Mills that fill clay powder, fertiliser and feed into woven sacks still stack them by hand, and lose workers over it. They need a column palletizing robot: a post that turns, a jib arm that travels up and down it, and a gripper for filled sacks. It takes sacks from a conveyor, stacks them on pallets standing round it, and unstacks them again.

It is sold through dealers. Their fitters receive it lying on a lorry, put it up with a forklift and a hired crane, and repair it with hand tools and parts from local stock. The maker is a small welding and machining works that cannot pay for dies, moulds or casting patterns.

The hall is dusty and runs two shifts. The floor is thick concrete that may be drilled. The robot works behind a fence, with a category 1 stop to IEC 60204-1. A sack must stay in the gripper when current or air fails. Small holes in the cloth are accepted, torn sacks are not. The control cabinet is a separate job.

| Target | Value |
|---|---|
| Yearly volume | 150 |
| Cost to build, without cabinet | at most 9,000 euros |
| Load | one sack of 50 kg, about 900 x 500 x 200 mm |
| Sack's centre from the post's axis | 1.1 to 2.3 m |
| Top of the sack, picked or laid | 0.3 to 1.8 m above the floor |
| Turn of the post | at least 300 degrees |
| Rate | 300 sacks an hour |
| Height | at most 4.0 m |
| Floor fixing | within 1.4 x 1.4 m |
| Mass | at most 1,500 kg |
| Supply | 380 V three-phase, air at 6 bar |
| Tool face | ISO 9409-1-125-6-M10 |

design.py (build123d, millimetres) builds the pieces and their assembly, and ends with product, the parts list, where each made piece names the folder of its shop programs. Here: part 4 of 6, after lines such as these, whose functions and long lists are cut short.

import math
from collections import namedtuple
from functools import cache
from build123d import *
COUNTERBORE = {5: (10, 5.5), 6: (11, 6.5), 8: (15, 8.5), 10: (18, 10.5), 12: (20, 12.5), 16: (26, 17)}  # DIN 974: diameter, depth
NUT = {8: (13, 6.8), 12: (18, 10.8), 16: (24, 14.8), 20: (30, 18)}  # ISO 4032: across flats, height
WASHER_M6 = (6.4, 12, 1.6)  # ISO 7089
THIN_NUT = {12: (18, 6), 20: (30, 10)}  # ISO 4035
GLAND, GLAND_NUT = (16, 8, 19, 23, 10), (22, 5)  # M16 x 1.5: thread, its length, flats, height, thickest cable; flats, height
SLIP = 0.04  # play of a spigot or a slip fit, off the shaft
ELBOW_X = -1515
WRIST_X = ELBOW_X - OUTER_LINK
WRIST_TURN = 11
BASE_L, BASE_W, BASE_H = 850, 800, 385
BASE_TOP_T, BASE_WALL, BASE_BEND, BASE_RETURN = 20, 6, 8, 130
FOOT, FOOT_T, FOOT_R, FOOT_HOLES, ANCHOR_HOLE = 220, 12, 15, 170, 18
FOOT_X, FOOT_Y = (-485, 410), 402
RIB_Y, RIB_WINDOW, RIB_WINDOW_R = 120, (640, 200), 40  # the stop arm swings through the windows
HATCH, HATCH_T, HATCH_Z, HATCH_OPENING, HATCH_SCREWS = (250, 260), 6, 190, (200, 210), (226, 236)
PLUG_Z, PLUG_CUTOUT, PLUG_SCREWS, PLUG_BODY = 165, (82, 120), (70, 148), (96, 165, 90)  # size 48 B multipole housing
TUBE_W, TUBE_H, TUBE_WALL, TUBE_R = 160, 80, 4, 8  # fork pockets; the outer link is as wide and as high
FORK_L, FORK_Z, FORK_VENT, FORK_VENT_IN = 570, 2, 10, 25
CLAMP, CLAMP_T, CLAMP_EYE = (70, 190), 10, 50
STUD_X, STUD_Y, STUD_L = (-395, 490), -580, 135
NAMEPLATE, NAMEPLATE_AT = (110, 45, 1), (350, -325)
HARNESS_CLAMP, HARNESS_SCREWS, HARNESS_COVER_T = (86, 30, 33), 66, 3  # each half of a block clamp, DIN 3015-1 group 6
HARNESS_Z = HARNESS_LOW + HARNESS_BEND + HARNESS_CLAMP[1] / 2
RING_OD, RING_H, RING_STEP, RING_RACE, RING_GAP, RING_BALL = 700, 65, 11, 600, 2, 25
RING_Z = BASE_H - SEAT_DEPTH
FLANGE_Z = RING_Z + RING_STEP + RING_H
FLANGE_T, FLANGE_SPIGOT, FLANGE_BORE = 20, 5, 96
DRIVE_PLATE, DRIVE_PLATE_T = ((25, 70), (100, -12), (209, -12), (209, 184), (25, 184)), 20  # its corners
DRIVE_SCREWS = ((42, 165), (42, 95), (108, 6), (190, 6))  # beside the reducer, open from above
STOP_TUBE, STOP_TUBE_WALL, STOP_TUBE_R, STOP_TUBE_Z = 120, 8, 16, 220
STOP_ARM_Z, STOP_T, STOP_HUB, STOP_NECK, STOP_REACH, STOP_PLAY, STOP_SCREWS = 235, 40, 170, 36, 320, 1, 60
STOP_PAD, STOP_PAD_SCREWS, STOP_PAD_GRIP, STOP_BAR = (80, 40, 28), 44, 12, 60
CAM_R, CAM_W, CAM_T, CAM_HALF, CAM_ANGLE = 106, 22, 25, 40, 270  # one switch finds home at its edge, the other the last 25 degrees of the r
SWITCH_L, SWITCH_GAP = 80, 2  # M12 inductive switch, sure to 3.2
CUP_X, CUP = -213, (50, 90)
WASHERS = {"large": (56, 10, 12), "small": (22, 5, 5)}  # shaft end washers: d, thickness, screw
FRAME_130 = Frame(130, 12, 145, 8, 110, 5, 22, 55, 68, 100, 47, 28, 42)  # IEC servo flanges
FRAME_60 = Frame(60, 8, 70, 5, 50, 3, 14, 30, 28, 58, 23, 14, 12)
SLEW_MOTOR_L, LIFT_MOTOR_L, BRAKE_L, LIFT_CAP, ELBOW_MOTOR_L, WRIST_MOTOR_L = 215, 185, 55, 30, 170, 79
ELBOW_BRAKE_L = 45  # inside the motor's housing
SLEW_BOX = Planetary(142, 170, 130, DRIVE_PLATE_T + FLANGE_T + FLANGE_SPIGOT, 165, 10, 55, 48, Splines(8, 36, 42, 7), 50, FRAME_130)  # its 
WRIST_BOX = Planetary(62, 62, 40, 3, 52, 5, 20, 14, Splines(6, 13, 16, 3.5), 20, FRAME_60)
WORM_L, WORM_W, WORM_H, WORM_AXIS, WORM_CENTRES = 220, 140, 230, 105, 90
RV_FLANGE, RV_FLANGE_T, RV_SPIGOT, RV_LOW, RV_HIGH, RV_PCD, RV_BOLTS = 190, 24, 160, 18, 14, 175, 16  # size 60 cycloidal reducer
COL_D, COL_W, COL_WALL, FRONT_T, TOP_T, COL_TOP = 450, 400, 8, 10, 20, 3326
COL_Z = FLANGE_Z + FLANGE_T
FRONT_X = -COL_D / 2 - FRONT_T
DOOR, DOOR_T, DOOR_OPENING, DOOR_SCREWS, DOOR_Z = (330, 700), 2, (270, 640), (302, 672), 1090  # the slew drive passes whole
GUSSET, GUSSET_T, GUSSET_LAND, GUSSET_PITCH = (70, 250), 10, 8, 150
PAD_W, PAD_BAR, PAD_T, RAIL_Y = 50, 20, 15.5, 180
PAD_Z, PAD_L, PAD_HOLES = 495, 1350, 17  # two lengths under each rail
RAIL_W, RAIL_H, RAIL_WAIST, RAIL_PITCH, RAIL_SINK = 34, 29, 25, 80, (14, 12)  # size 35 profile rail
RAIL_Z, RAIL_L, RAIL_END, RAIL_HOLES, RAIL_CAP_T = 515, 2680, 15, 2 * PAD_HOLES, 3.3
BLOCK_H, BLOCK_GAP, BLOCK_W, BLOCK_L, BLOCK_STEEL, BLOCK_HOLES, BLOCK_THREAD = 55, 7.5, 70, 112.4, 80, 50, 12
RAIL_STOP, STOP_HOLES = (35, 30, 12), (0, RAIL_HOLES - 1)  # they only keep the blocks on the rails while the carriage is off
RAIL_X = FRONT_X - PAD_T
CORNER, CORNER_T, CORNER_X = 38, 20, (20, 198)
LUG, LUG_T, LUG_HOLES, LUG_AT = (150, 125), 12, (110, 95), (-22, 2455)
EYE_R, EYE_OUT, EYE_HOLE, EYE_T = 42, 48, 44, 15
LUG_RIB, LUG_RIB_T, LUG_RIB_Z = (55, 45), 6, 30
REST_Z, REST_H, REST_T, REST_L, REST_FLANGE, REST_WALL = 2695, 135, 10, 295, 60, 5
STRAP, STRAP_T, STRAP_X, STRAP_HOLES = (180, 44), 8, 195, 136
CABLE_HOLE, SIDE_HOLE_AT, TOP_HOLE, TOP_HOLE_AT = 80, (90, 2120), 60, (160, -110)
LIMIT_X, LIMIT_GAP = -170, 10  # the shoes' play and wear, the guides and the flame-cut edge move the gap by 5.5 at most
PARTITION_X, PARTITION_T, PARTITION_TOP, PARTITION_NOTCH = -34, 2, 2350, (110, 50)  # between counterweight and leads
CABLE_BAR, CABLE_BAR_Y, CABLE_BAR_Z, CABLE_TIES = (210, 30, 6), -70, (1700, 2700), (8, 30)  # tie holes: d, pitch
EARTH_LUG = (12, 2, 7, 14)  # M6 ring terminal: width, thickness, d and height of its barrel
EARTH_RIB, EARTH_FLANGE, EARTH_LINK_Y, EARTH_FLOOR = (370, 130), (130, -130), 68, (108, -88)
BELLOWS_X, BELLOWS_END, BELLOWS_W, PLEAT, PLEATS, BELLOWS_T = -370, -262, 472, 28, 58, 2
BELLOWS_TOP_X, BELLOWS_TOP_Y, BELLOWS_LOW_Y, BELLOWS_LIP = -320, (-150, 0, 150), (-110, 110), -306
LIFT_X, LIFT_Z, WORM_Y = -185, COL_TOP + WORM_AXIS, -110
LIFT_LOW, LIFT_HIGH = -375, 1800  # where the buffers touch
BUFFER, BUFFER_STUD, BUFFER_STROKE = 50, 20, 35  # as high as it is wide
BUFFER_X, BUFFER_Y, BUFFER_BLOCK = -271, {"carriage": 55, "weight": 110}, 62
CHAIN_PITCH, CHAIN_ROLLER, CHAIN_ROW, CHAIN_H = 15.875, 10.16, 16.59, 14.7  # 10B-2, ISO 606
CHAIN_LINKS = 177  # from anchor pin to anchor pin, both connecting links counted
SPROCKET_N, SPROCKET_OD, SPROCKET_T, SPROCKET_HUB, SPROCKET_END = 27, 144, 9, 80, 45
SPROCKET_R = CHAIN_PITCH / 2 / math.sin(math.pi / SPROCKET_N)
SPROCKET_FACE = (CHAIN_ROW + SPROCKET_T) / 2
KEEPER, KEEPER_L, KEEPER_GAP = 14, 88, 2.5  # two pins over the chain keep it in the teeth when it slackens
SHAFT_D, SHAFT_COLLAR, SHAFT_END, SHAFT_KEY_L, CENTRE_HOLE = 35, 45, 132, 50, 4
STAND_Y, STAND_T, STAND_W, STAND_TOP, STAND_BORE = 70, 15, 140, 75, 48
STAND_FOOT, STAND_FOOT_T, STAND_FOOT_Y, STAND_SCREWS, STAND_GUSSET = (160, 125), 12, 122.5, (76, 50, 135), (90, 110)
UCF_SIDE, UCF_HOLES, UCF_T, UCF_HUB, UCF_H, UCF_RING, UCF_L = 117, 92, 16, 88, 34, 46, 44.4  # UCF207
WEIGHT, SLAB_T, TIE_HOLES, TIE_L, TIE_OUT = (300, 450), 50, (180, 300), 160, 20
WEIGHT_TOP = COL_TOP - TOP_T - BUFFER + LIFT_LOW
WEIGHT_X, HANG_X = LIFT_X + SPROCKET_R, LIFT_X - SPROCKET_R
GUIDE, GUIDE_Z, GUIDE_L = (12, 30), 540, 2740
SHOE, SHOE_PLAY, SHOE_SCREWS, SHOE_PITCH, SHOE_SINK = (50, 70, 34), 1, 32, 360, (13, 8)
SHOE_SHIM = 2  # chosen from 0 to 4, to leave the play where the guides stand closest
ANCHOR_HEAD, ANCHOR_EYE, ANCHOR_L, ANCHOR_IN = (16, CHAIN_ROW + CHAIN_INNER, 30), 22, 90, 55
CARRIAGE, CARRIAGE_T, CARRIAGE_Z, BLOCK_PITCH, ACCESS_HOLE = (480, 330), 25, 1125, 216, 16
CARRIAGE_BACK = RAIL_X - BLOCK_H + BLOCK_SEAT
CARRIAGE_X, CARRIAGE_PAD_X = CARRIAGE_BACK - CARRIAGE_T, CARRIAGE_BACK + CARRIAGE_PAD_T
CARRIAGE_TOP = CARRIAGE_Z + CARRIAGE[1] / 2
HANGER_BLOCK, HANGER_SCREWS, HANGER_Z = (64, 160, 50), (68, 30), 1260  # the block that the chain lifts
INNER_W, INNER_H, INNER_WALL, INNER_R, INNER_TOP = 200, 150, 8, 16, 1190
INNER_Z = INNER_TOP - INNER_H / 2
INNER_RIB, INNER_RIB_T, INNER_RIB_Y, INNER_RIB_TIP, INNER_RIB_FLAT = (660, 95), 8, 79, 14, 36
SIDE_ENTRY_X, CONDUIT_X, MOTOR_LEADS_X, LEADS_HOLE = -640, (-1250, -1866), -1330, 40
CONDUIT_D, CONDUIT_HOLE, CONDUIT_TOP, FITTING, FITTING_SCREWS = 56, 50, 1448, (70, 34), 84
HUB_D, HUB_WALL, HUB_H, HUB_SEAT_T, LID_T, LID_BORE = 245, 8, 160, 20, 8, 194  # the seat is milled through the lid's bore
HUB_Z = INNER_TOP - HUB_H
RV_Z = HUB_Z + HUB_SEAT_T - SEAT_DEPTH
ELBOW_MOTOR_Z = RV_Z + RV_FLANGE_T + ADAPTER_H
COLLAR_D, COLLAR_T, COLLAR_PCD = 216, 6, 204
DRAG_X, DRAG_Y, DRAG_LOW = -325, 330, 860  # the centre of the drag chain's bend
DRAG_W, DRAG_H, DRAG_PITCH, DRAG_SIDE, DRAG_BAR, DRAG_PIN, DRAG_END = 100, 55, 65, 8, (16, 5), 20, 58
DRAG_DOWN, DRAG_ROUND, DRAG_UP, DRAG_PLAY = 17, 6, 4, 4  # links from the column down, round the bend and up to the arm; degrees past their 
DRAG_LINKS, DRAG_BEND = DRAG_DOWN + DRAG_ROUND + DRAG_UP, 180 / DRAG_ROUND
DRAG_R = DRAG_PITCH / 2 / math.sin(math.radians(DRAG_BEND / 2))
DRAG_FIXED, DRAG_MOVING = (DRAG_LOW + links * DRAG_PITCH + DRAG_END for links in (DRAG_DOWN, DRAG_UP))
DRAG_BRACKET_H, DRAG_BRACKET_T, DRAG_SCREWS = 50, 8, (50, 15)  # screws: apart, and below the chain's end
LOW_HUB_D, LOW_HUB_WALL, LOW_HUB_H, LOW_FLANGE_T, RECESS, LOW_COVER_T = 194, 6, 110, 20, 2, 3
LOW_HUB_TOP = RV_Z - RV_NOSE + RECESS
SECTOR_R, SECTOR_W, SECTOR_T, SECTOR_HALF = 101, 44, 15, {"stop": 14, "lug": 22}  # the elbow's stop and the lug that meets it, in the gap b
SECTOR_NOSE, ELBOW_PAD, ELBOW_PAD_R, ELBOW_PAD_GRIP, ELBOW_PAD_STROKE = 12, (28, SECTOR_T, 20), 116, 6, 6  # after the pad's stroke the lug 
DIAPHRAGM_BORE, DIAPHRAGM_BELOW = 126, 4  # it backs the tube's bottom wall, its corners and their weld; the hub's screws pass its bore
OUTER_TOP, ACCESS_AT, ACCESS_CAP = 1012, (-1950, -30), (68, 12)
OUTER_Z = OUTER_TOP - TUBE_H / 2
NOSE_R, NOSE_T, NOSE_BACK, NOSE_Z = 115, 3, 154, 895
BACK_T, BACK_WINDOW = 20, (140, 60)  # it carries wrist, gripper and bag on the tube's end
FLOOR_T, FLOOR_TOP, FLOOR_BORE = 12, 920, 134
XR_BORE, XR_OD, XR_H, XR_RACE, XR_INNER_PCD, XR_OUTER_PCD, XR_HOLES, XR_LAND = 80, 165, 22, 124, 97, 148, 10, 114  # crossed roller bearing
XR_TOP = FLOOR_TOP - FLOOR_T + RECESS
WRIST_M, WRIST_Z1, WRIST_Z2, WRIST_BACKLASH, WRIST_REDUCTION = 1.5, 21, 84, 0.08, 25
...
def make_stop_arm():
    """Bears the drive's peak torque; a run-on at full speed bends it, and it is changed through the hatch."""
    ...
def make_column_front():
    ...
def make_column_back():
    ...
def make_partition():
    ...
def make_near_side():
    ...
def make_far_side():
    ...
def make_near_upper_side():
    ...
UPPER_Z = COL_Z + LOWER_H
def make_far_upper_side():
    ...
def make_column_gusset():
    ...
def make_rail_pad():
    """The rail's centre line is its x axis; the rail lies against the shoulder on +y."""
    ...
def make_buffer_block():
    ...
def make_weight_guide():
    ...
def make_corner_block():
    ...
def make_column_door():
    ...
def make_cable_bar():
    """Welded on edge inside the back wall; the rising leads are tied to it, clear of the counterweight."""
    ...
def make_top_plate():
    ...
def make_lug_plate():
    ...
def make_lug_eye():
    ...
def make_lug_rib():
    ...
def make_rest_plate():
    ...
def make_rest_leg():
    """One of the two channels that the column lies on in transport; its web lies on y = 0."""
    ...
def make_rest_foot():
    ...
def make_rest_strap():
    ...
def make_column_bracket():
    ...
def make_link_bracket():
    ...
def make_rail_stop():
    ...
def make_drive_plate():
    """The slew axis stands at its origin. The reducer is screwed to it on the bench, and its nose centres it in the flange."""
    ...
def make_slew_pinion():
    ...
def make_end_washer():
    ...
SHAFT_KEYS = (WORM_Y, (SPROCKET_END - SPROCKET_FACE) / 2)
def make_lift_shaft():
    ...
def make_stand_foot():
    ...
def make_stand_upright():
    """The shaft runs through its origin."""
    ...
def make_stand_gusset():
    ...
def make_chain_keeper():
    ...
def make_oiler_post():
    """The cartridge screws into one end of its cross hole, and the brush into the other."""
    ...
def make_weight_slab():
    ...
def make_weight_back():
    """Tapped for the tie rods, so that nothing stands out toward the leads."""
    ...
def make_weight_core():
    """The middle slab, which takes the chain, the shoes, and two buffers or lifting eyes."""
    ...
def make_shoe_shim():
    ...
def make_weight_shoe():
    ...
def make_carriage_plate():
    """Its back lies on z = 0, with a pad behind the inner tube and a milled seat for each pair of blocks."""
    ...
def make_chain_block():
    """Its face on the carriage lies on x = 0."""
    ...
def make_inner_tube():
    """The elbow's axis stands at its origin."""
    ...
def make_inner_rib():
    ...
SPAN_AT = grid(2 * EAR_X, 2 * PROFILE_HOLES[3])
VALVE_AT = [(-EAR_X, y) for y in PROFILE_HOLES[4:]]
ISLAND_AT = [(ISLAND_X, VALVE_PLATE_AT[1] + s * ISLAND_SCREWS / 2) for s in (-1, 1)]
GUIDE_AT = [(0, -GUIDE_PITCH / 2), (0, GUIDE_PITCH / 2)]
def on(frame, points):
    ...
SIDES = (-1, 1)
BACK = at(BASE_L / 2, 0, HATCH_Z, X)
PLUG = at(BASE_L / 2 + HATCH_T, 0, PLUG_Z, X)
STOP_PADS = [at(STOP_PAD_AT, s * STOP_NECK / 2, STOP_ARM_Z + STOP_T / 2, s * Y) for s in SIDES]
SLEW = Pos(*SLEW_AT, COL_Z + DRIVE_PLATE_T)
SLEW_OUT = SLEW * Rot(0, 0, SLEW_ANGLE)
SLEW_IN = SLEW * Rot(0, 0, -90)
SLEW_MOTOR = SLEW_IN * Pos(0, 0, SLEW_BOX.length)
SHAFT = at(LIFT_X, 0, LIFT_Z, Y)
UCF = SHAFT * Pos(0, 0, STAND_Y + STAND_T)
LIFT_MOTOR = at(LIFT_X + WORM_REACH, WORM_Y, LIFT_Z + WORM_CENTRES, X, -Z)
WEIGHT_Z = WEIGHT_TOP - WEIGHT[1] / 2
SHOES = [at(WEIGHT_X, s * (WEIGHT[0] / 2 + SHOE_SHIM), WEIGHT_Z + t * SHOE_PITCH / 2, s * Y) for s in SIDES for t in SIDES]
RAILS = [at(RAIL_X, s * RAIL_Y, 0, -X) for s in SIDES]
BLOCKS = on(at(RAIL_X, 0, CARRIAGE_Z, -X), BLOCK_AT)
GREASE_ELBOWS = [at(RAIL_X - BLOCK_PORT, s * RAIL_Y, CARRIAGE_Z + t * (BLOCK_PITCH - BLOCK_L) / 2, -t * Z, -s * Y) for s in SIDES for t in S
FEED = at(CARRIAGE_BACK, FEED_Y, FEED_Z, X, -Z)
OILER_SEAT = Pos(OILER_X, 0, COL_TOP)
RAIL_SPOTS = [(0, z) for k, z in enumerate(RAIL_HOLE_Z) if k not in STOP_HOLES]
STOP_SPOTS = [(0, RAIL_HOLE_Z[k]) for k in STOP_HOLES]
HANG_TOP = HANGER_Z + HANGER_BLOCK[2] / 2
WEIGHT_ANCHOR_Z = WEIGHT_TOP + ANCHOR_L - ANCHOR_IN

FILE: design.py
HANG_ANCHOR_Z = 2 * (LIFT_Z - ANCHOR_EYE) - WEIGHT_ANCHOR_Z - (CHAIN_LINKS - SPROCKET_N / 2) * CHAIN_PITCH  # where the chain's length brings it
ANCHORS = [Pos(WEIGHT_X, 0, WEIGHT_ANCHOR_Z), Pos(HANG_X, 0, HANG_ANCHOR_Z)]
DRAG_FEET = (at(DRAG_X + DRAG_R + DRAG_H / 2, 0, DRAG_FIXED, X), at(DRAG_X - DRAG_R + DRAG_H / 2, 0, DRAG_MOVING, X))
ELBOW = Pos(ELBOW_X, 0, RV_Z)
ADAPTER = ELBOW * Pos(0, 0, RV_FLANGE_T)
SECTOR = Pos(ELBOW_X, 0, HUB_Z - SECTOR_T)
ELBOW_MOTOR = Pos(ELBOW_X, 0, ELBOW_MOTOR_Z)
POWER_SOCKET = ELBOW_MOTOR * Pos(FRAME_130.side / 2 + FRAME_130.plug_l, 0, ELBOW_MOTOR_L - 0.75 * FRAME_130.plug)
ENCODER_SOCKET = ELBOW_MOTOR * Pos(0.48 * FRAME_130.cap + FRAME_130.plug_l, 0, ELBOW_MOTOR_L + FRAME_130.cap_h / 2)
FITTINGS = [Pos(x, 0, z) * Rot(0, 0, 90) for x, z in zip(CONDUIT_X, (INNER_TOP, OUTER_TOP))]
HOME = Pos(WRIST_X, 0, HOME_Z) * Rot(0, 0, HOME_ANGLE)
WRIST = Pos(WRIST_X + WRIST_CENTRES, 0, FLOOR_TOP + BRIDGE[2])
WRIST_OUT = WRIST * Rot(0, 0, -WRIST_TURN * WRIST_Z2 / WRIST_Z1)
WRIST_IN = WRIST * Rot(0, 0, 90)
WRIST_MOTOR = WRIST_IN * Pos(0, 0, WRIST_BOX.length)
GRIP = Pos(WRIST_X, 0, 0) * Rot(0, 0, WRIST_TURN)
ENDS = [GRIP, GRIP * Rot(0, 0, 180)]  # each end carries one jaw's cylinder
CYLINDERS = [end * Pos(PIVOT_X, -CYL_Y, PIVOT_Z) * Rot(0, 90 + CYL_DIP, 0) for end in ENDS]
CLEVIS_PINS = [c * at(0, -CLEVIS[0] / 2, CYL_REACH, -Y) for c in CYLINDERS]
PIN_COLLARS = [end * at(s * (HANGER_X - EAR_T / 2), -PIN_Y, PIN_Z, -s * X, -Y) for end in ENDS for s in SIDES]
ARMS = [end * at(s * JAW_X, ARM_T - CROSS_END, JAW_Z, -Y) for end in ENDS for s in SIDES]
BRACES = [(end * at(s * (JAW_X + KNEE[0] / 2 + BRACE_T / 2) - BRACE_T / 2, ARM_T - CROSS_END, CROSS_Z, X), s) for end in ENDS for s in SIDES]
PRESS_Z = PROFILE_TOP - PRESS_L
PRESS = GRIP * at(0, 0, PRESS_Z, -Z, -X)
VALVES = GRIP * Pos(ISLAND_X, VALVE_PLATE_AT[1], PROFILE_TOP + VALVE_PLATE_T)
BOX_LID = GRIP * at(0, BOX_Y - BOX[1] / 2 - LID_PAD[1], DECK_Z + BOX_MID, Y)
BOX_GLANDS = [GRIP * at(x, BOX_Y + BOX[1] / 2, DECK_Z + BOX_MID, Y) for x in GLAND_X]
DOWN = Rot(180, 0, 0)
HOME_WAY = Pos(WRIST_X, 0, HOME_LEAD_Z) * Rot(0, 0, HOME_LEAD_ANGLE)
EARTHS = [at(EARTH_RIB[0], -RIB_Y, EARTH_RIB[1], Y), Pos(*EARTH_FLANGE, COL_Z), at(MOTOR_LEADS_X, EARTH_LINK_Y, INNER_TOP, Z, -Y),
          at(WRIST_X + EARTH_FLOOR[0], EARTH_FLOOR[1], FLOOR_TOP)]


def drag_heading(k, lift=0):
    """How far link k has turned round the bend, which climbs half as fast as the carriage."""
    return DRAG_BEND * min(max(k + 0.5 - DRAG_DOWN + lift / 2 / DRAG_PITCH, 0), DRAG_ROUND) if k >= 0 else 0


DRAG_PIVOTS = [at(DRAG_X + DRAG_R, DRAG_Y, DRAG_FIXED - DRAG_END, -Y, -Z)]
for n in range(DRAG_LINKS):
    DRAG_PIVOTS[-1] = DRAG_PIVOTS[-1] * Rot(0, 0, drag_heading(n - 1) - drag_heading(n))
    DRAG_PIVOTS.append(DRAG_PIVOTS[-1] * Pos(DRAG_PITCH, 0))


def under(frame, points, z):
    """Screws that go in from below."""
    return [frame * Pos(x, y, z) * DOWN for x, y in points]


def motor_screws(frame, f):
    return on(frame * Pos(0, 0, f.flange), circle_of(f.circle, 4, 45))


AT = {
    # base
    "Base top": [Pos(0, 0, BASE_H - BASE_TOP_T)],
    "Base side": [at(0, s * BASE_W / 2, BASE_MID, -s * Y) for s in SIDES],
    "Base front": [at(BASE_WALL - BASE_L / 2, 0, BASE_MID, -X)],
    "Base back": [at(BASE_L / 2 - BASE_WALL, 0, BASE_MID, X)],
    "Base rib": [at(0, s * RIB_Y, BASE_MID, s * Y) for s in SIDES],
    "Foot": [Pos(x, s * FOOT_Y, 0) for x in FOOT_X for s in SIDES],
    "Fork pocket": [at(0, s * (BASE_W + TUBE_W) / 2, FORK_Z + TUBE_H / 2, Z, -s * X) for s in SIDES],
    "Floor clamp": [Pos(x, STUD_Y, FOOT_T) for x in STUD_X],
    "Floor stud": [Pos(x, STUD_Y, STUD_L) for x in STUD_X],
    "Heel nut": [Pos(x, STUD_Y, FOOT_T - THIN_NUT[20][1]) for x in STUD_X],
    "Clamp nut": [Pos(x, STUD_Y, FOOT_T + CLAMP_T) for x in STUD_X],
    "Base hatch": [BACK],
    "Hatch screw": on(BACK * Pos(0, 0, HATCH_T), grid(*HATCH_SCREWS)),
    "Connector": [PLUG],
    "Connector screw": on(PLUG * Pos(0, 0, 6), grid(*PLUG_SCREWS)),
    "Rating plate": [Pos(*NAMEPLATE_AT, BASE_H)],
    "Slew stop": [Pos(0, 0, STOP_ARM_Z)],
    "Zone cam": [Pos(0, 0, BASE_H) * Rot(0, 0, CAM_ANGLE)],
    "Harness post": [at(-HARNESS_CLAMP[2], 0, 0, -X)],
    "Harness clamp": [at(0, 0, HARNESS_Z, s * X) for s in SIDES],
    "Harness cover": [at(HARNESS_CLAMP[2], 0, HARNESS_Z, X)],
    "Harness screw": on(at(HARNESS_CLAMP[2] + HARNESS_COVER_T, 0, HARNESS_Z, X), pair(HARNESS_SCREWS)),
    "Earth lug": EARTHS,
    "Earth screw": [lug * Pos(0, 0, EARTH_LUG[1]) for lug in EARTHS],
    "Slewing ring inner": [Pos(0, 0, RING_Z)],
    "Inner ring bolt": on(Pos(0, 0, RING_Z + RING_H - COUNTERBORE[16][1]), INNER_BOLTS),
    # column
    "Slewing ring outer": [Pos(0, 0, RING_Z + RING_STEP)],
    "Column flange": [Pos(0, 0, FLANGE_Z)],
    "Flange bolt": on(Pos(0, 0, COL_Z), [p for p in OUTER_BOLTS if p not in UNDER_RAILS]),
    "Flange hex bolt": on(Pos(0, 0, COL_Z), UNDER_RAILS),
    "Bolt plug": on(Pos(0, 0, COL_Z), BOLT_WAYS),
    "Stop tube": [Pos(0, 0, STOP_TUBE_Z)],
    "Edge guard": [Pos(0, 0, STOP_TUBE_Z)],
    "Stop arm": [Pos(0, 0, STOP_ARM_Z)],
    "Stop arm screw": on(at(0, -STOP_HUB / 2, STOP_ARM_Z + STOP_T / 2, -Y), pair(STOP_SCREWS)),
    "Stop pad": STOP_PADS,
    "Stop pad screw": [p for pad in STOP_PADS for p in on(pad * Pos(0, 0, STOP_PAD_GRIP), pair(STOP_PAD_SCREWS))],
    "Column front": [at(-COL_D / 2, 0, COL_Z, -X)],
    "Column back": [at(COL_D / 2 - COL_WALL, 0, COL_Z, X)],
    "Near side": [at(0, COL_WALL - COL_W / 2, COL_Z, -Y)],
    "Far side": [at(0, COL_W / 2, COL_Z, -Y)],
    "Near upper side": [at(0, COL_WALL - COL_W / 2, UPPER_Z, -Y)],
    "Far upper side": [at(0, COL_W / 2, UPPER_Z, -Y)],
    "Column gusset": [at(k * GUSSET_PITCH - s * GUSSET_T / 2, s * COL_W / 2, COL_Z,
                         s * X) for s in SIDES for k in (-1, 0, 1)] + [at(COL_D / 2, k * GUSSET_PITCH + GUSSET_T / 2, COL_Z, -Y) for k in (-1, 0, 1)],
    "Partition": [at(PARTITION_X, 0, COL_Z, X)],
    "Rail pad": [at(FRONT_X, s * RAIL_Y, PAD_Z + PAD_L / 2 + k * PAD_HOLES * RAIL_PITCH, -X, -s * Z) for s in SIDES for k in (0, 1)],
    "Buffer block": [at(FRONT_X, s * BUFFER_Y["carriage"], HANG_TOP + BUFFER + LIFT_HIGH, -X) for s in SIDES],
    "Weight guide": [Pos(WEIGHT_X, s * (COL_W / 2 - COL_WALL - GUIDE[1] / 2), GUIDE_Z) for s in SIDES],
    "Corner block": on(Pos(0, 0, COL_TOP - TOP_T - CORNER_T), CORNER_AT),
    "Column bracket": [DRAG_FEET[0] * Pos(COL_W / 2, 0, 0)],
    "Column door": [at(COL_D / 2, 0, DOOR_Z, X)],
    "Door screw": on(at(COL_D / 2 + DOOR_T, 0, DOOR_Z, X), DOOR_AT),
    "Cable bar": [at(COL_D / 2 - COL_WALL, CABLE_BAR_Y, z, Z, Y) for z in CABLE_BAR_Z],
    "Weld nut": [at(x, s * (COL_W / 2 - COL_WALL), z, -s * Y) for s in SIDES for x, z in WELD_NUTS],
    "Flange grommet": [Pos(0, 0, COL_Z)],
    "Slew home switch": [Pos(*SLEW_HOME_AT, BASE_H + CAM_T + SWITCH_GAP)],
    "Slew zone switch": [Pos(*SLEW_ZONE_AT, BASE_H + CAM_T + SWITCH_GAP)],
    "Limit switch": [at(LIMIT_X, WEIGHT[0] / 2 + LIMIT_GAP, z, Y) for z in LIMIT_Z],
    "Limit nut": [at(LIMIT_X, COL_W / 2, z, Y) for z in LIMIT_Z],
    "Switch nut": on(Pos(0, 0, COL_Z), [SLEW_HOME_AT, SLEW_ZONE_AT]),
    "Grease cup": [Pos(CUP_X, 0, COL_Z)],
    "Column grommet": [at(SIDE_HOLE_AT[0], COL_W / 2, SIDE_HOLE_AT[1], Y)],
    "Top grommet": [Pos(*TOP_HOLE_AT, COL_TOP)],
    "Lug plate": [at(LUG_AT[0], s * COL_W / 2, LUG_AT[1], s * Y) for s in SIDES],
    "Lug eye": [at(LUG_AT[0] - EYE_T / 2, s * (COL_W / 2 + LUG_T), LUG_AT[1], X, -s * Z) for s in SIDES],
    "Lug rib": [at(LUG_AT[0] - EYE_T / 2, s * (COL_W / 2 + LUG_T), LUG_AT[1] + t * LUG_RIB_Z + s * LUG_RIB_T / 2, -s * Z, -X) for s in SIDES for t in SIDES],
    "Lug screw": [p for s in SIDES for p in on(at(LUG_AT[0], s * (COL_W / 2 + LUG_T), LUG_AT[1], s * Y), grid(*LUG_HOLES))],
    "Rest plate": [at(COL_D / 2, 0, REST_Z, X)],
    "Rest leg": [at(COL_D / 2 + REST_T, s * (COL_W / 2 - REST_FLANGE), REST_Z, X, -s * Z) for s in SIDES],
    "Rest foot": [at(COL_D / 2 + REST_T + REST_L, s * (COL_W / 2 - REST_FLANGE), REST_Z, X, -s * Z) for s in SIDES],
    "Rest strap": [at(STRAP_X, s * COL_W / 2, REST_Z, s * Y) for s in SIDES],
    "Strap screw": [at(STRAP_SCREW[0], s * (COL_W / 2 + STRAP_T), REST_Z, s * Y) for s in SIDES],
    "Rail": [rail * Pos(0, RAIL_Z, 0) for rail in RAILS],
    "Rail screw": [p for rail in RAILS for p in on(rail * Pos(0, 0, RAIL_H - RAIL_SINK[1]), RAIL_SPOTS)],
    "Rail cap": [p for rail in RAILS for p in on(rail * Pos(0, 0, RAIL_H), RAIL_SPOTS)],
    "Rail stop": [p for rail in RAILS for p in on(rail * Pos(0, 0, RAIL_H), STOP_SPOTS)],
    "Stop screw": [p for rail in RAILS for p in on(rail * Pos(0, 0, RAIL_H + RAIL_STOP[2]), STOP_SPOTS)],
    "Top plate": [Pos(0, 0, COL_TOP - TOP_T)],
    "Top screw": on(Pos(0, 0, COL_TOP - COUNTERBORE[12][1]), CORNER_AT),
    "Bellows": [Pos(0, 0, CARRIAGE_TOP)],
    "Bellows top screw": [Pos(BELLOWS_TOP_X, y, COL_TOP + BELLOWS_T) for y in BELLOWS_TOP_Y],
    "Drag chain fixed end": DRAG_PIVOTS[:1],
    "Drag link": DRAG_PIVOTS[:-1],
    "Drag chain fixed screw": [DRAG_FEET[0] * Pos(y, z, -DRAG_BAR[1]) * DOWN for y, z in pair(DRAG_SCREWS[0], DRAG_Y, -DRAG_SCREWS[1])],
    # slew drive
    "Drive plate": [Pos(0, 0, COL_Z)],
    "Drive plate screw": on(Pos(0, 0, COL_Z + DRIVE_PLATE_T), DRIVE_SCREWS),
    "Slew reducer": [SLEW],
    "Slew reducer screw": under(Pos(0, 0, COL_Z), SLEW_SCREWS, COUNTERBORE[SLEW_BOX.screw][1]),
    "Slew reducer output": [SLEW_OUT],
    "Slew reducer sun": [SLEW_IN],
    "Slew pinion": [SLEW_OUT * Pos(0, 0, -SLEW_BOX.shoulder - SLEW_BOX.seat)],
    "End washer": [SLEW_OUT * Pos(0, 0, -SLEW_BOX.shoulder - SLEW_BOX.seat) * DOWN, SHAFT * Pos(0, 0, WORM_Y - WORM_W / 2) * DOWN],
    "Slew motor": [SLEW_MOTOR],
    "Slew stator": [SLEW_MOTOR],
    "Slew rotor": [SLEW_MOTOR],
    "Slew brake": [SLEW_MOTOR * Pos(0, 0, SLEW_MOTOR_L)],
    "Slew encoder": [SLEW_MOTOR * Pos(0, 0, SLEW_MOTOR_L + BRAKE_L)],
    "Slew motor screw": motor_screws(SLEW_MOTOR, FRAME_130),
    # lift drive
    "Worm gearbox": [Pos(LIFT_X, WORM_Y, LIFT_Z)],
    "Worm cap": [at(LIFT_X - WORM_L / 2 - 6, WORM_Y, LIFT_Z + WORM_CENTRES, -X)],
    "Worm": [LIFT_MOTOR],
    "Worm wheel": [SHAFT * Pos(0, 0, WORM_Y)],
    "Gearbox screw": under(Pos(0, 0, COL_TOP - TOP_T), WORM_SCREWS, COUNTERBORE[12][1]),
    "Lift motor": [LIFT_MOTOR],
    "Lift stator": [LIFT_MOTOR],
    "Lift rotor": [LIFT_MOTOR],
    "Lift brake": [LIFT_MOTOR * Pos(0, 0, LIFT_MOTOR_L)],
    "Lift encoder": [LIFT_MOTOR * Pos(0, 0, LIFT_MOTOR_L + BRAKE_L)],

    "Lift motor screw": motor_screws(LIFT_MOTOR, FRAME_130),
    "Lift shaft": [SHAFT],
    "Shaft key": [SHAFT * Pos(0, 0, z) for z in SHAFT_KEYS],
    "Sprocket": [SHAFT],
    "Sprocket set screw": [SHAFT * at(SLIP / 4 - SHAFT_D / 2 - 20, 0, (SPROCKET_END + SPROCKET_FACE) / 2, -X)],
    "Stand foot": [Pos(LIFT_X, STAND_FOOT_Y, COL_TOP)],
    "Stand upright": [SHAFT * Pos(0, 0, STAND_Y)],
    "Stand gusset": [at(LIFT_X + s * (STAND_W - COL_WALL) / 2 - COL_WALL / 2, STAND_Y + STAND_T, COL_TOP + STAND_FOOT_T, X) for s in SIDES],
    "Chain keeper": on(SHAFT * Pos(0, 0, STAND_Y), [polar(SPROCKET_R + (CHAIN_H + KEEPER) / 2 + KEEPER_GAP, a) for a in (45, 135)]),
    "Stand screw": on(Pos(0, 0, COL_TOP + STAND_FOOT_T), STAND_AT),
    "Oiler post": [OILER_SEAT],
    "Oiler screw": on(OILER_SEAT * Pos(0, 0, OILER_POST[2]), OILER_AT),
    "Oil brush": [OILER_SEAT * OILER_FACES[0].location],
    "Oil cartridge": [OILER_SEAT * OILER_FACES[1].location],
    "Bearing housing": [UCF],
    "Bearing insert": [UCF],
    "Bearing screw": on(UCF * Pos(0, 0, UCF_T), grid(UCF_HOLES, UCF_HOLES)),
    "Insert set screw": [UCF * at(SLIP / 4 - SHAFT_D / 2 - 6, 0, UCF_L - 5.5, -X)],
    # counterweight
    "Weight core": [at(WEIGHT_X - SLAB_T / 2, 0, WEIGHT_Z, X)],
    "Weight slab": [at(WEIGHT_X - 1.5 * SLAB_T, 0, WEIGHT_Z, X)],
    "Weight back": [at(WEIGHT_X + SLAB_T / 2, 0, WEIGHT_Z, X)],
    "Tie rod": on(at(WEIGHT_X - 1.5 * SLAB_T - TIE_OUT, 0, WEIGHT_Z, -X), grid(*TIE_HOLES)),
    "Tie nut": on(at(WEIGHT_X - 1.5 * SLAB_T, 0, WEIGHT_Z, -X), grid(*TIE_HOLES)),
    "Weight buffer": [Pos(WEIGHT_X, s * BUFFER_Y["weight"], WEIGHT_TOP) for s in SIDES],
    "Shoe shim": [shoe * Pos(0, 0, -SHOE_SHIM) for shoe in SHOES],
    "Weight shoe": SHOES,
    "Shoe washer": [p for shoe in SHOES for p in on(shoe * Pos(0, 0, SHOE[2] - SHOE_SINK[1]), pair(SHOE_SCREWS))],
    "Shoe screw": [p for shoe in SHOES for p in on(shoe * Pos(0, 0, SHOE[2] - SHOE_SINK[1] + WASHER_M6[2]), pair(SHOE_SCREWS))],
    "Chain anchor": ANCHORS,
    "Chain end": [anchor * at(0, 0, ANCHOR_EYE, Y) for anchor in ANCHORS],
    "Anchor nut": [Pos(WEIGHT_X, 0, WEIGHT_TOP), Pos(HANG_X, 0, HANG_TOP), Pos(HANG_X, 0, HANG_TOP - HANGER_BLOCK[2] - NUT[16][1])],
    # carriage and inner link
    "Ball block": BLOCKS,
    "Ball return": BLOCKS,
    "Block port screw": [at(RAIL_X - BLOCK_PORT, s * RAIL_Y, CARRIAGE_Z + t * (BLOCK_PITCH + BLOCK_L) / 2, t * Z) for s in SIDES for t in SIDES],
    "Grease elbow": [*GREASE_ELBOWS, FEED],
    "Grease distributor": [at(CARRIAGE_PAD_X, 0, CARRIAGE_Z, X)],
    "Distributor screw": on(at(CARRIAGE_PAD_X + DISTRIBUTOR[2], 0, CARRIAGE_Z, X), pair(DISTRIBUTOR_SCREWS)),
    "Carriage nipple": [at(CARRIAGE_X, FEED_Y, FEED_Z, -X)],
    "Carriage plate": [at(CARRIAGE_BACK, 0, CARRIAGE_Z, -X)],
    "Block screw": on(at(CARRIAGE_X, 0, CARRIAGE_Z, -X), BLOCK_SCREWS),
    "Chain block": [Pos(CARRIAGE_BACK, 0, HANGER_Z)],
    "Chain block screw": on(at(CARRIAGE_X + COUNTERBORE[8][1], 0, HANGER_Z, -X), HANGER_AT),
    "Carriage buffer": [Pos(BUFFER_X, s * BUFFER_Y["carriage"], HANG_TOP) for s in SIDES],
    "Bellows foot screw": [Pos(CARRIAGE_BACK - CARRIAGE_T / 2, y, CARRIAGE_TOP + BELLOWS_T) for y in BELLOWS_LOW_Y],
    "Inner tube": [Pos(ELBOW_X, 0, INNER_Z)],
    "Inner rib": [at(CARRIAGE_X, s * INNER_RIB_Y - INNER_RIB_T / 2, INNER_TOP, Y) for s in SIDES],
    "Link bracket": [DRAG_FEET[1] * Pos(INNER_W / 2, 0, 0)],
    "Drag chain moving end": [DRAG_PIVOTS[-1] * Rot(0, 0, 180)],
    "Drag chain moving screw": [DRAG_FEET[1] * Pos(y, z, -DRAG_BAR[1]) * DOWN for y, z in pair(DRAG_SCREWS[0], DRAG_Y, -DRAG_SCREWS[1])],
    "Link grommet": [at(SIDE_ENTRY_X, INNER_W / 2, INNER_Z, Y)],
    "Lead grommet": [Pos(MOTOR_LEADS_X, 0, INNER_TOP)],
    "Conduit fitting": FITTINGS,
    "Fitting screw": [p for fitting in FITTINGS for p in on(fitting * Pos(0, 0, 4), pair(FITTING_SCREWS))],
    "Elbow housing": [Pos(ELBOW_X, 0, HUB_Z)],
    "Elbow seat": [Pos(ELBOW_X, 0, HUB_Z)],
    "Elbow stop": [SECTOR],
    "Elbow pad": [SECTOR * seat for seat in ELBOW_PAD_SEATS],
    "Elbow pad screw": [SECTOR * seat * Pos(0, 0, ELBOW_PAD_GRIP) for seat in ELBOW_PAD_SEATS],
    "Elbow zone switch": on(Pos(ELBOW_X, 0, OUTER_TOP + SECTOR_T + SWITCH_GAP), ELBOW_SWITCH_AT),
    "Elbow switch nut": under(Pos(ELBOW_X, 0, 0), ELBOW_SWITCH_AT, INNER_TOP - INNER_H),
    "Elbow lid": [Pos(ELBOW_X, 0, INNER_TOP - LID_T)],
    "Elbow reducer": [ELBOW],
    "Reducer O-ring": [ELBOW * Pos(0, 0, O_RING_Z)],
    "Elbow reducer output": [ELBOW],
    "Elbow reducer input": [ELBOW],
    "Motor adapter": [ADAPTER],
    "Reducer nipple": [ADAPTER * ADAPTER_PORTS[0].location],
    "Vent plug": [ADAPTER * ADAPTER_PORTS[1].location],
    "Shaft seal": [ELBOW_MOTOR * Pos(0, 0, -FRAME_130.spigot_h - 5)],
    "Adapter screw": on(ELBOW_MOTOR, RV_SCREWS),
    "Motor collar": [Pos(ELBOW_X, 0, INNER_TOP)],
    "Collar screw": on(Pos(ELBOW_X, 0, INNER_TOP + COLLAR_T), COLLAR_SCREWS),
    "Elbow motor": [ELBOW_MOTOR],
    "Elbow stator": [ELBOW_MOTOR],
    "Elbow rotor": [ELBOW_MOTOR],
    "Elbow brake": [ELBOW_MOTOR * Pos(0, 0, ELBOW_MOTOR_L - ELBOW_BRAKE_L)],
    "Elbow encoder": [ELBOW_MOTOR * Pos(0, 0, ELBOW_MOTOR_L)],
    "Elbow power plug": [POWER_SOCKET],
    "Elbow signal plug": [ENCODER_SOCKET],
    "Elbow motor screw": motor_screws(ELBOW_MOTOR, FRAME_130),
    # outer link and wrist
    "Outer hub": [Pos(ELBOW_X, 0, LOW_HUB_TOP - LOW_HUB_H)],
    "Hub flange": [Pos(ELBOW_X, 0, LOW_HUB_TOP - LOW_FLANGE_T)],
    "Hub diaphragm": [Pos(ELBOW_X, 0, OUTER_TOP - TUBE_H - DIAPHRAGM_BELOW)],
    "Drain O-ring": on(Pos(ELBOW_X, 0, LOW_HUB_TOP - RECESS - DRAIN_RING_SEAT[1] / 2), [GREASE_DRAIN_AT]),
    "Drain plug": under(Pos(ELBOW_X, 0, 0), [GREASE_DRAIN_AT], LOW_HUB_TOP - LOW_FLANGE_T),
    "Hub screw": under(Pos(ELBOW_X, 0, 0), RV_OUT_SCREWS, LOW_HUB_TOP - LOW_FLANGE_T),
    "Cover spacer": [Pos(ELBOW_X, 0, LOW_HUB_TOP - LOW_HUB_H)],
    "Hub cover": [Pos(ELBOW_X, 0, LOW_HUB_TOP - LOW_HUB_H - LOW_COVER_T)],
    "Cover screw": [Pos(ELBOW_X, 0, LOW_HUB_TOP - LOW_HUB_H - LOW_COVER_T) * DOWN],
    "Outer tube": [Pos(ELBOW_X, 0, OUTER_Z)],
    "Elbow lug": [Pos(ELBOW_X, 0, OUTER_TOP) * Rot(0, 0, 180)],
    "Access cap": [Pos(*ACCESS_AT, OUTER_TOP)],
    "Wrist nose": [Pos(WRIST_X, 0, NOSE_Z)],
    "Nose grommet": [HOME_WAY * at(NOSE_R, 0, 0, X)],
    "Wrist back": [at(WRIST_X + NOSE_BACK - BACK_T, 0, NOSE_Z, X)],
    "Wrist floor": [Pos(WRIST_X, 0, FLOOR_TOP - FLOOR_T)],
    "Sensor lug": [HOME * Pos(0, 0, HOME_CUBE)],
    "Wrist home sensor": [HOME * Pos(HOME_R, 0, 0)],
    "Sensor screw": [HOME * Pos(HOME_R, s * HOME_SCREWS / 2, HOME_CUBE + HOME_LUG_T) for s in SIDES],
    "Wrist bearing outer": [Pos(WRIST_X, 0, XR_TOP - XR_H)],
    "Wrist bearing screw": under(Pos(WRIST_X, 0, 0), XR_OUTER, XR_TOP - XR_H + COUNTERBORE[5][1]),
    "Wrist bearing inner": [GRIP * Pos(0, 0, XR_TOP - XR_H)],
    "Wrist wheel": [GRIP * Pos(0, 0, XR_TOP)],
    "Wheel screw": on(GRIP * Pos(0, 0, XR_TOP + WHEEL_GRIP), XR_INNER[::2]),
    "Motor bridge": [WRIST * Pos(0, 0, -BRIDGE[2])],
    "Bridge dowel": on(Pos(WRIST_X, 0, FLOOR_TOP - BRIDGE_DOWEL[1] / 2), BRIDGE_DOWELS),
    "Grease nipple": on(Pos(WRIST_X, 0, FLOOR_TOP + BRIDGE[2]), [NIPPLE_AT]),
    "Bridge screw": on(Pos(WRIST_X, 0, FLOOR_TOP + BRIDGE[2]), BRIDGE_AT),
    "Gear cover": [Pos(WRIST_X, 0, FLOOR_TOP + BRIDGE[2])],
    "Gear cover screw": on(Pos(WRIST_X, 0, FLOOR_TOP + BRIDGE[2] + GEAR_COVER_T), GEAR_COVER_AT),
    "Wrist reducer": [WRIST],
    "Wrist reducer screw": under(WRIST, circle_of(WRIST_BOX.circle, 4, 45), BRIDGE_GAP[1] - BRIDGE[2] + COUNTERBORE[5][1]),
    "Wrist reducer output": [WRIST_OUT],
    "Wrist reducer sun": [WRIST_IN],
    "Wrist pinion": [WRIST_OUT * Pos(0, 0, -WRIST_BOX.shoulder - WRIST_BOX.seat)],
    "Pinion washer": [WRIST_OUT * Pos(0, 0, -WRIST_BOX.shoulder - WRIST_BOX.seat) * DOWN],
    "Wrist motor": [WRIST_MOTOR],
    "Wrist stator": [WRIST_MOTOR],
    "Wrist rotor": [WRIST_MOTOR],
    "Wrist encoder": [WRIST_MOTOR * Pos(0, 0, WRIST_MOTOR_L)],
    "Wrist motor screw": motor_screws(WRIST_MOTOR, FRAME_60),
    "Tool flange": [GRIP * Pos(0, 0, TOOL_Z)],
    "Tool flange screw": under(GRIP, XR_INNER, TOOL_Z + COUNTERBORE[5][1]),
    "Tool dowel": [GRIP * Pos(*DOWEL_AT, TOOL_Z + TOOL_H - RECESS - TOOL_DOWEL[1])],
    # gripper
    "Gripper deck": [GRIP * Pos(0, 0, DECK_Z)],
    "Deck ring": [GRIP * Pos(0, 0, TOOL_Z)],
    "Deck bolt": under(GRIP, TOOL_SCREWS, DECK_Z),
    "Home target": [GRIP * Pos(*TARGET_AT, TOOL_Z)],
    "Hanger": [end * at(s * HANGER_X - EAR_T / 2, -PIN_Y, DECK_Z, X, -Y) for end in ENDS for s in SIDES],
    "Hanger screw": on(GRIP * Pos(0, 0, TOOL_Z), DECK_SCREWS),
    "Junction box": [GRIP * Pos(0, BOX_Y, DECK_Z)],
    "Box gland": BOX_GLANDS,
    "Gland nut": [gland * Pos(0, 0, -BOX_WALL - GLAND_NUT[1]) for gland in BOX_GLANDS],
    "Box lid": [BOX_LID],
    "Box gasket": [BOX_LID],
    "Lid screw": under(BOX_LID, grid(*LID_SCREWS), -BOX_WALL),
    "Box screw": under(GRIP, BOX_SCREWS, DECK_Z - 2 * BOX_WALL),
    "Junction board": [BOX_LID * Pos(0, 0, BOSS[1])],
    "Board screw": on(BOX_LID * Pos(0, 0, BOSS[1] + BOARD_T), BOARD_AT),
    "Hanger pin": [end * at(0, -PIN_Y, PIN_Z, X) for end in ENDS],
    "Pin collar": PIN_COLLARS,
    "Collar set screw": [c * at((PIN_D - PIN_PLAY) / 2 + 8, 0, PIN_COLLAR[1] / 2, X) for c in PIN_COLLARS],
    "Ear": [end * at(s * EAR_X - EAR_T / 2, -PIN_Y, CROSS_TOP, X) for end in ENDS for s in SIDES],
    "Ear screw": [p for end in ENDS for p in under(end, EAR_AT, CROSS_Z)],
    "Ear set screw": [end * at(s * EAR_X, -PIN_Y - (PIN_D - PIN_PLAY) / 2 - 16, PIN_Z, -Y) for end in ENDS for s in SIDES],
    "Cross plate": [end * Pos(0, 0, CROSS_Z) for end in ENDS],
    "Frame profile": [GRIP * at(s * EAR_X, 0, CROSS_TOP + PROFILE[1] / 2, Y) for s in SIDES],
    "Profile bolt": on(GRIP * Pos(0, 0, PROFILE_TOP), [p for p in grid(2 * EAR_X, 2 * PROFILE_HOLES[-1]) if p not in VALVE_AT]),
    "Cylinder span": [GRIP * Pos(0, 0, PROFILE_TOP)],
    "Span bolt": on(GRIP * Pos(0, 0, PROFILE_TOP + SPAN_T), SPAN_AT),
    "Span nut": on(GRIP * Pos(0, 0, CROSS_TOP - NUT[8][1]), SPAN_AT + VALVE_AT[:1]),
    "Valve plate": [GRIP * Pos(0, 0, PROFILE_TOP)],
    "Valve plate bolt": on(GRIP * Pos(0, 0, PROFILE_TOP + VALVE_PLATE_T), VALVE_AT),
    "Valve island": [VALVES],
    "Silencer": on(VALVES * ISLAND_FACE.location, pair(SILENCER_PITCH)),
    "Island screw": under(GRIP, ISLAND_AT, PROFILE_TOP),
    "Arm block": [end * Pos(s * JAW_X, ARM_T - CROSS_END, CROSS_Z) for end in ENDS for s in SIDES],
    "Arm block screw": [p for end in ENDS for p in on(end * Pos(0, 0, CROSS_TOP), KNEE_AT)],
    "Arm brace": [brace for brace, _ in BRACES],
    "Brace screw": [p for brace, s in BRACES for p in (on(brace * Pos(0, 0, BRACE_T), BRACE_SCREWS) if s > 0 else under(brace, BRACE_SCREWS, 0))],
    "Jaw arm": ARMS,
    "Arm screw": [p for arm in ARMS for p in on(arm * Pos(0, 0, ARM_T), grid(*ARM_SCREWS, 0, CROSS_Z - JAW_Z - ARM_SCREWS_DOWN))],
    "Jaw bush": [arm * DOWN for arm in ARMS],
    "Tine shaft": [end * at(JAW_X, 0, JAW_Z, Y) for end in ENDS],
    "Tine": [end * at(JAW_X, y, JAW_Z - JAW_SHAFT_D / 2, -Z) for end in ENDS for y in TINE_Y],
    "Jaw lever": [end * at(JAW_X, LEVER_T / 2 - CYL_Y, JAW_Z, -Y) * Rot(0, 0, -LEVER_LEAN) for end in ENDS],
    "Pivot plate": [end * at(PIVOT_X, s * PIVOT_GAP - CYL_Y, CROSS_Z, s * Y, s * X) for end in ENDS for s in SIDES],
    "Pivot screw": [p for end in ENDS for p in on(end * Pos(0, 0, CROSS_TOP), PIVOT_AT)],
    "Pivot bush": [end * at(PIVOT_X, s * PIVOT_GAP - CYL_Y, PIVOT_Z, -s * Y) for end in ENDS for s in SIDES],
    "Jaw cylinder": CYLINDERS,
    "Jaw rod": CYLINDERS,
    "Rod nut": [c * Pos(0, 0, ROD_SHOULDER) for c in CYLINDERS] + [PRESS * Pos(0, 0, PRESS_NECK + PRESS_STROKE)],
    "Clevis": [c * Pos(0, 0, CYL_REACH) for c in CYLINDERS],
    "Clevis pin": CLEVIS_PINS,
    "Pin clip": [pin * Pos(0, 0, -CLEVIS[0] - 1.42) for pin in CLEVIS_PINS],
    "Air elbow": [c * at(CYL_D / 2, 0, z, X, Y) for c in CYLINDERS for z in (0,
                                                                             -CYL_BACK)] + [PRESS * at(PRESS_SIDE / 2, 0, z, X, Y) for z in (-PRESS_CAP / 2, PRESS_CAP / 2 - PRESS_L)],
    "Presser cylinder": [PRESS],
    "Presser rod": [PRESS],
    "Cylinder screw": on(GRIP * Pos(0, 0, PROFILE_TOP + SPAN_T), grid(PRESS_HOLES, PRESS_HOLES)),
    "Guide yoke": [GRIP * Pos(0, 0, PRESS_Z - YOKE[2])],
    "Yoke screw": under(GRIP, grid(PRESS_HOLES, PRESS_HOLES), PRESS_Z - YOKE[2]),
    "Guide bush": under(GRIP, GUIDE_AT, PRESS_Z - YOKE[2]),
    "Guide rod": on(GRIP * Pos(0, 0, PRESS_BAR_Z + PRESS_BAR[2]), GUIDE_AT),
    "Presser bar": [GRIP * Pos(0, 0, PRESS_BAR_Z)],
    "Presser": [GRIP * Pos(0, 0, PRESS_BAR_Z)],
    "Presser screw": under(GRIP, GUIDE_AT, PRESS_BAR_Z - PRESSER_T),
}
AT["End screw"] = [washer * Pos(0, 0, WASHERS["large"][1]) for washer in AT["End washer"]]
AT["Pinion screw"] = [washer * Pos(0, 0, WASHERS["small"][1]) for washer in AT["Pinion washer"]]


if __name__ == "__main__":
    assembly = Compound(children=[
        *[place * make_base_top() for place in AT["Base top"]],  # Base top
        *[place * make_base_side() for place in AT["Base side"]],  # Base side
        *[place * make_base_front() for place in AT["Base front"]],  # Base front
        *[place * make_base_back() for place in AT["Base back"]],  # Base back
        *[place * make_base_rib() for place in AT["Base rib"]],  # Base rib
        *[place * make_foot() for place in AT["Foot"]],  # Foot
        *[place * make_fork_pocket() for place in AT["Fork pocket"]],  # Fork pocket
        *[place * make_floor_clamp() for place in AT["Floor clamp"]],  # Floor clamp
        *[place * make_rod(20, STUD_L) for place in AT["Floor stud"]],  # Floor stud
        *[place * make_nut(20, thin=True) for place in AT["Heel nut"]],  # Heel nut
        *[place * make_nut(20) for place in AT["Clamp nut"]],  # Clamp nut
        *[place * make_base_hatch() for place in AT["Base hatch"]],  # Base hatch
        *[place * make_cap_screw(6, 12) for place in AT["Hatch screw"]],  # Hatch screw
        *[place * make_connector() for place in AT["Connector"]],  # Connector
        *[place * make_cap_screw(6, 12) for place in AT["Connector screw"]],  # Connector screw
        *[place * make_nameplate() for place in AT["Rating plate"]],  # Rating plate
        *[place * make_slew_stop() for place in AT["Slew stop"]],  # Slew stop
        *[place * make_zone_cam() for place in AT["Zone cam"]],  # Zone cam
        *[place * make_harness_post() for place in AT["Harness post"]],  # Harness post
        *[place * make_harness_clamp() for place in AT["Harness clamp"]],  # Harness clamp
        *[place * make_harness_cover() for place in AT["Harness cover"]],  # Harness cover
        *[place * make_cap_screw(6, 80) for place in AT["Harness screw"]],  # Harness screw
        *[place * make_earth_lug() for place in AT["Earth lug"]],  # Earth lug
        *[place * make_cap_screw(6, 8) for place in AT["Earth screw"]],  # Earth screw
        *[place * make_inner_ring() for place in AT["Slewing ring inner"]],  # Slewing ring inner
        *[place * make_cap_screw(16, 65) for place in AT["Inner ring bolt"]],  # Inner ring bolt
        *[place * make_outer_ring() for place in AT["Slewing ring outer"]],  # Slewing ring outer
        *[place * make_column_flange() for place in AT["Column flange"]],  # Column flange
        *[place * make_cap_screw(16, 45) for place in AT["Flange bolt"]],  # Flange bolt
        *[place * make_hex_bolt(45) for place in AT["Flange hex bolt"]],  # Flange hex bolt
        *[place * make_hole_plug() for place in AT["Bolt plug"]],  # Bolt plug
        *[place * make_stop_tube() for place in AT["Stop tube"]],  # Stop tube
        *[place * make_edge_guard() for place in AT["Edge guard"]],  # Edge guard
        *[place * make_stop_arm() for place in AT["Stop arm"]],  # Stop arm
        *[place * make_cap_screw(10, 35) for place in AT["Stop arm screw"]],  # Stop arm screw
        *[place * make_stop_pad() for place in AT["Stop pad"]],  # Stop pad
        *[place * make_cap_screw(8, 25) for place in AT["Stop pad screw"]],  # Stop pad screw
        *[place * make_column_front() for place in AT["Column front"]],  # Column front

        *[place * make_column_back() for place in AT["Column back"]],  # Column back
        *[place * make_near_side() for place in AT["Near side"]],  # Near side
        *[place * make_far_side() for place in AT["Far side"]],  # Far side
        *[place * make_near_upper_side() for place in AT["Near upper side"]],  # Near upper side
        *[place * make_far_upper_side() for place in AT["Far upper side"]],  # Far upper side
        *[place * make_column_gusset() for place in AT["Column gusset"]],  # Column gusset
        *[place * make_partition() for place in AT["Partition"]],  # Partition
        *[place * make_rail_pad() for place in AT["Rail pad"]],  # Rail pad
        *[place * make_buffer_block() for place in AT["Buffer block"]],  # Buffer block
        *[place * make_weight_guide() for place in AT["Weight guide"]],  # Weight guide
        *[place * make_corner_block() for place in AT["Corner block"]],  # Corner block
        *[place * make_column_bracket() for place in AT["Column bracket"]],  # Column bracket
        *[place * make_column_door() for place in AT["Column door"]],  # Column door
        *[place * make_button_screw(6, 10) for place in AT["Door screw"]],  # Door screw
        *[place * make_cable_bar() for place in AT["Cable bar"]],  # Cable bar
        *[place * make_nut(12) for place in AT["Weld nut"]],  # Weld nut
        *[place * make_grommet(FLANGE_BORE, FLANGE_T + FLANGE_SPIGOT) for place in AT["Flange grommet"]],  # Flange grommet
        *[place * make_switch() for place in AT["Slew home switch"]],  # Slew home switch
        *[place * make_switch() for place in AT["Slew zone switch"]],  # Slew zone switch
        *[place * make_limit_switch() for place in AT["Limit switch"]],  # Limit switch
        *[place * make_limit_nut() for place in AT["Limit nut"]],  # Limit nut
        *[place * make_nut(12, thin=True) for place in AT["Switch nut"]],  # Switch nut
        *[place * make_grease_cup() for place in AT["Grease cup"]],  # Grease cup
        *[place * make_grommet(CABLE_HOLE, COL_WALL) for place in AT["Column grommet"]],  # Column grommet
        *[place * make_grommet(TOP_HOLE, TOP_T) for place in AT["Top grommet"]],  # Top grommet
        *[place * make_lug_plate() for place in AT["Lug plate"]],  # Lug plate
        *[place * make_lug_eye() for place in AT["Lug eye"]],  # Lug eye
        *[place * make_lug_rib() for place in AT["Lug rib"]],  # Lug rib
        *[place * make_cap_screw(12, 35) for place in AT["Lug screw"]],  # Lug screw
        *[place * make_rest_plate() for place in AT["Rest plate"]],  # Rest plate
        *[place * make_rest_leg() for place in AT["Rest leg"]],  # Rest leg
        *[place * make_rest_foot() for place in AT["Rest foot"]],  # Rest foot
        *[place * make_rest_strap() for place in AT["Rest strap"]],  # Rest strap
        *[place * make_cap_screw(12, 30) for place in AT["Strap screw"]],  # Strap screw
        *[place * make_rail() for place in AT["Rail"]],  # Rail
        *[place * make_cap_screw(8, 30) for place in AT["Rail screw"]],  # Rail screw
        *[place * make_rail_cap() for place in AT["Rail cap"]],  # Rail cap
        *[place * make_rail_stop() for place in AT["Rail stop"]],  # Rail stop
        *[place * make_cap_screw(8, 55) for place in AT["Stop screw"]],  # Stop screw
        *[place * make_top_plate() for place in AT["Top plate"]],  # Top plate
        *[place * make_cap_screw(12, 25) for place in AT["Top screw"]],  # Top screw
        *[place * make_bellows() for place in AT["Bellows"]],  # Bellows
        *[place * make_button_screw(5, 10) for place in AT["Bellows top screw"]],  # Bellows top screw
        *[place * make_drag_end(outer=False) for place in AT["Drag chain fixed end"]],  # Drag chain fixed end
        *[place * make_drag_link() for place in AT["Drag link"]],  # Drag link
        *[place * make_button_screw(6, 12) for place in AT["Drag chain fixed screw"]],  # Drag chain fixed screw
        *[place * make_drive_plate() for place in AT["Drive plate"]],  # Drive plate
        *[place * make_cap_screw(12, 40) for place in AT["Drive plate screw"]],  # Drive plate screw
        *[place * make_planetary_case(SLEW_BOX) for place in AT["Slew reducer"]],  # Slew reducer
        *[place * make_cap_screw(10, 25) for place in AT["Slew reducer screw"]],  # Slew reducer screw
        *[place * make_planetary_output(SLEW_BOX) for place in AT["Slew reducer output"]],  # Slew reducer output
        *[place * make_planetary_sun(SLEW_BOX) for place in AT["Slew reducer sun"]],  # Slew reducer sun
        *[place * make_slew_pinion() for place in AT["Slew pinion"]],  # Slew pinion
        *[place * make_end_washer() for place in AT["End washer"]],  # End washer
        *[place * make_motor(FRAME_130, SLEW_MOTOR_L) for place in AT["Slew motor"]],  # Slew motor
        *[place * make_stator(FRAME_130, SLEW_MOTOR_L) for place in AT["Slew stator"]],  # Slew stator
        *[place * make_rotor(FRAME_130, SLEW_MOTOR_L, BRAKE_L) for place in AT["Slew rotor"]],  # Slew rotor
        *[place * make_brake(FRAME_130) for place in AT["Slew brake"]],  # Slew brake
        *[place * make_encoder(FRAME_130, FRAME_130.cap_h) for place in AT["Slew encoder"]],  # Slew encoder
        *[place * make_cap_screw(8, 30) for place in AT["Slew motor screw"]],  # Slew motor screw
        *[place * make_worm_case() for place in AT["Worm gearbox"]],  # Worm gearbox
        *[place * make_worm_cap() for place in AT["Worm cap"]],  # Worm cap
        *[place * make_worm() for place in AT["Worm"]],  # Worm
        *[place * make_worm_wheel() for place in AT["Worm wheel"]],  # Worm wheel
        *[place * make_cap_screw(12, 20) for place in AT["Gearbox screw"]],  # Gearbox screw
        *[place * make_motor(FRAME_130, LIFT_MOTOR_L) for place in AT["Lift motor"]],  # Lift motor
        *[place * make_stator(FRAME_130, LIFT_MOTOR_L) for place in AT["Lift stator"]],  # Lift stator
        *[place * make_rotor(FRAME_130, LIFT_MOTOR_L, BRAKE_L) for place in AT["Lift rotor"]],  # Lift rotor
        *[place * make_brake(FRAME_130) for place in AT["Lift brake"]],  # Lift brake
        *[place * make_encoder(FRAME_130, LIFT_CAP) for place in AT["Lift encoder"]],  # Lift encoder
        *[place * make_cap_screw(8, 30) for place in AT["Lift motor screw"]],  # Lift motor screw
        *[place * make_lift_shaft() for place in AT["Lift shaft"]],  # Lift shaft
        *[place * make_key(SHAFT_D, SHAFT_KEY_L) for place in AT["Shaft key"]],  # Shaft key
        *[place * make_sprocket() for place in AT["Sprocket"]],  # Sprocket
        *[place * make_set_screw(10, 20) for place in AT["Sprocket set screw"]],  # Sprocket set screw
        *[place * make_stand_foot() for place in AT["Stand foot"]],  # Stand foot
        *[place * make_stand_upright() for place in AT["Stand upright"]],  # Stand upright
        *[place * make_stand_gusset() for place in AT["Stand gusset"]],  # Stand gusset
        *[place * make_chain_keeper() for place in AT["Chain keeper"]],  # Chain keeper
        *[place * make_cap_screw(12, 30) for place in AT["Stand screw"]],  # Stand screw
        *[place * make_oiler_post() for place in AT["Oiler post"]],  # Oiler post
        *[place * make_cap_screw(6, 60) for place in AT["Oiler screw"]],  # Oiler screw
        *[place * make_oil_brush() for place in AT["Oil brush"]],  # Oil brush
        *[place * make_oil_cartridge() for place in AT["Oil cartridge"]],  # Oil cartridge
        *[place * make_bearing_housing() for place in AT["Bearing housing"]],  # Bearing housing
        *[place * make_bearing_insert() for place in AT["Bearing insert"]],  # Bearing insert
        *[place * make_cap_screw(12, 30) for place in AT["Bearing screw"]],  # Bearing screw
        *[place * make_set_screw(8, 6) for place in AT["Insert set screw"]],  # Insert set screw
        *[place * make_weight_core() for place in AT["Weight core"]],  # Weight core
        *[place * make_weight_slab() for place in AT["Weight slab"]],  # Weight slab
        *[place * make_weight_back() for place in AT["Weight back"]],  # Weight back
        *[place * make_rod(16, TIE_L) for place in AT["Tie rod"]],  # Tie rod
        *[place * make_nut(16) for place in AT["Tie nut"]],  # Tie nut
        *[place * make_buffer() for place in AT["Weight buffer"]],  # Weight buffer
        *[place * make_shoe_shim() for place in AT["Shoe shim"]],  # Shoe shim
        *[place * make_weight_shoe() for place in AT["Weight shoe"]],  # Weight shoe
        *[place * make_washer() for place in AT["Shoe washer"]],  # Shoe washer
        *[place * make_cap_screw(6, 40) for place in AT["Shoe screw"]],  # Shoe screw
        *[place * make_chain_anchor() for place in AT["Chain anchor"]],  # Chain anchor
        *[place * make_chain_end() for place in AT["Chain end"]],  # Chain end
        *[place * make_nut(16) for place in AT["Anchor nut"]],  # Anchor nut
        *[place * make_ball_block() for place in AT["Ball block"]],  # Ball block
        *[place * make_ball_return() for place in AT["Ball return"]],  # Ball return
        *[place * make_set_screw(6, 6) for place in AT["Block port screw"]],  # Block port screw
        *[place * make_grease_elbow() for place in AT["Grease elbow"]],  # Grease elbow
        *[place * make_grease_distributor() for place in AT["Grease distributor"]],  # Grease distributor
        *[place * make_cap_screw(5, 25) for place in AT["Distributor screw"]],  # Distributor screw
        *[place * make_grease_nipple(6) for place in AT["Carriage nipple"]],  # Carriage nipple
        *[place * make_carriage_plate() for place in AT["Carriage plate"]],  # Carriage plate
        *[place * make_cap_screw(8, 30) for place in AT["Block screw"]],  # Block screw
        *[place * make_chain_block() for place in AT["Chain block"]],  # Chain block
        *[place * make_cap_screw(8, 35) for place in AT["Chain block screw"]],  # Chain block screw
        *[place * make_buffer() for place in AT["Carriage buffer"]],  # Carriage buffer
        *[place * make_button_screw(5, 10) for place in AT["Bellows foot screw"]],  # Bellows foot screw
        *[place * make_inner_tube() for place in AT["Inner tube"]],  # Inner tube
        *[place * make_inner_rib() for place in AT["Inner rib"]],  # Inner rib
        *[place * make_link_bracket() for place in AT["Link bracket"]],  # Link bracket
        *[place * make_drag_end(outer=True) for place in AT["Drag chain moving end"]],  # Drag chain moving end
        *[place * make_button_screw(6, 12) for place in AT["Drag chain moving screw"]],  # Drag chain moving screw
        *[place * make_grommet(CABLE_HOLE, INNER_WALL) for place in AT["Link grommet"]],  # Link grommet
        *[place * make_grommet(LEADS_HOLE, INNER_WALL) for place in AT["Lead grommet"]],  # Lead grommet
        *[place * make_conduit_fitting() for place in AT["Conduit fitting"]],  # Conduit fitting
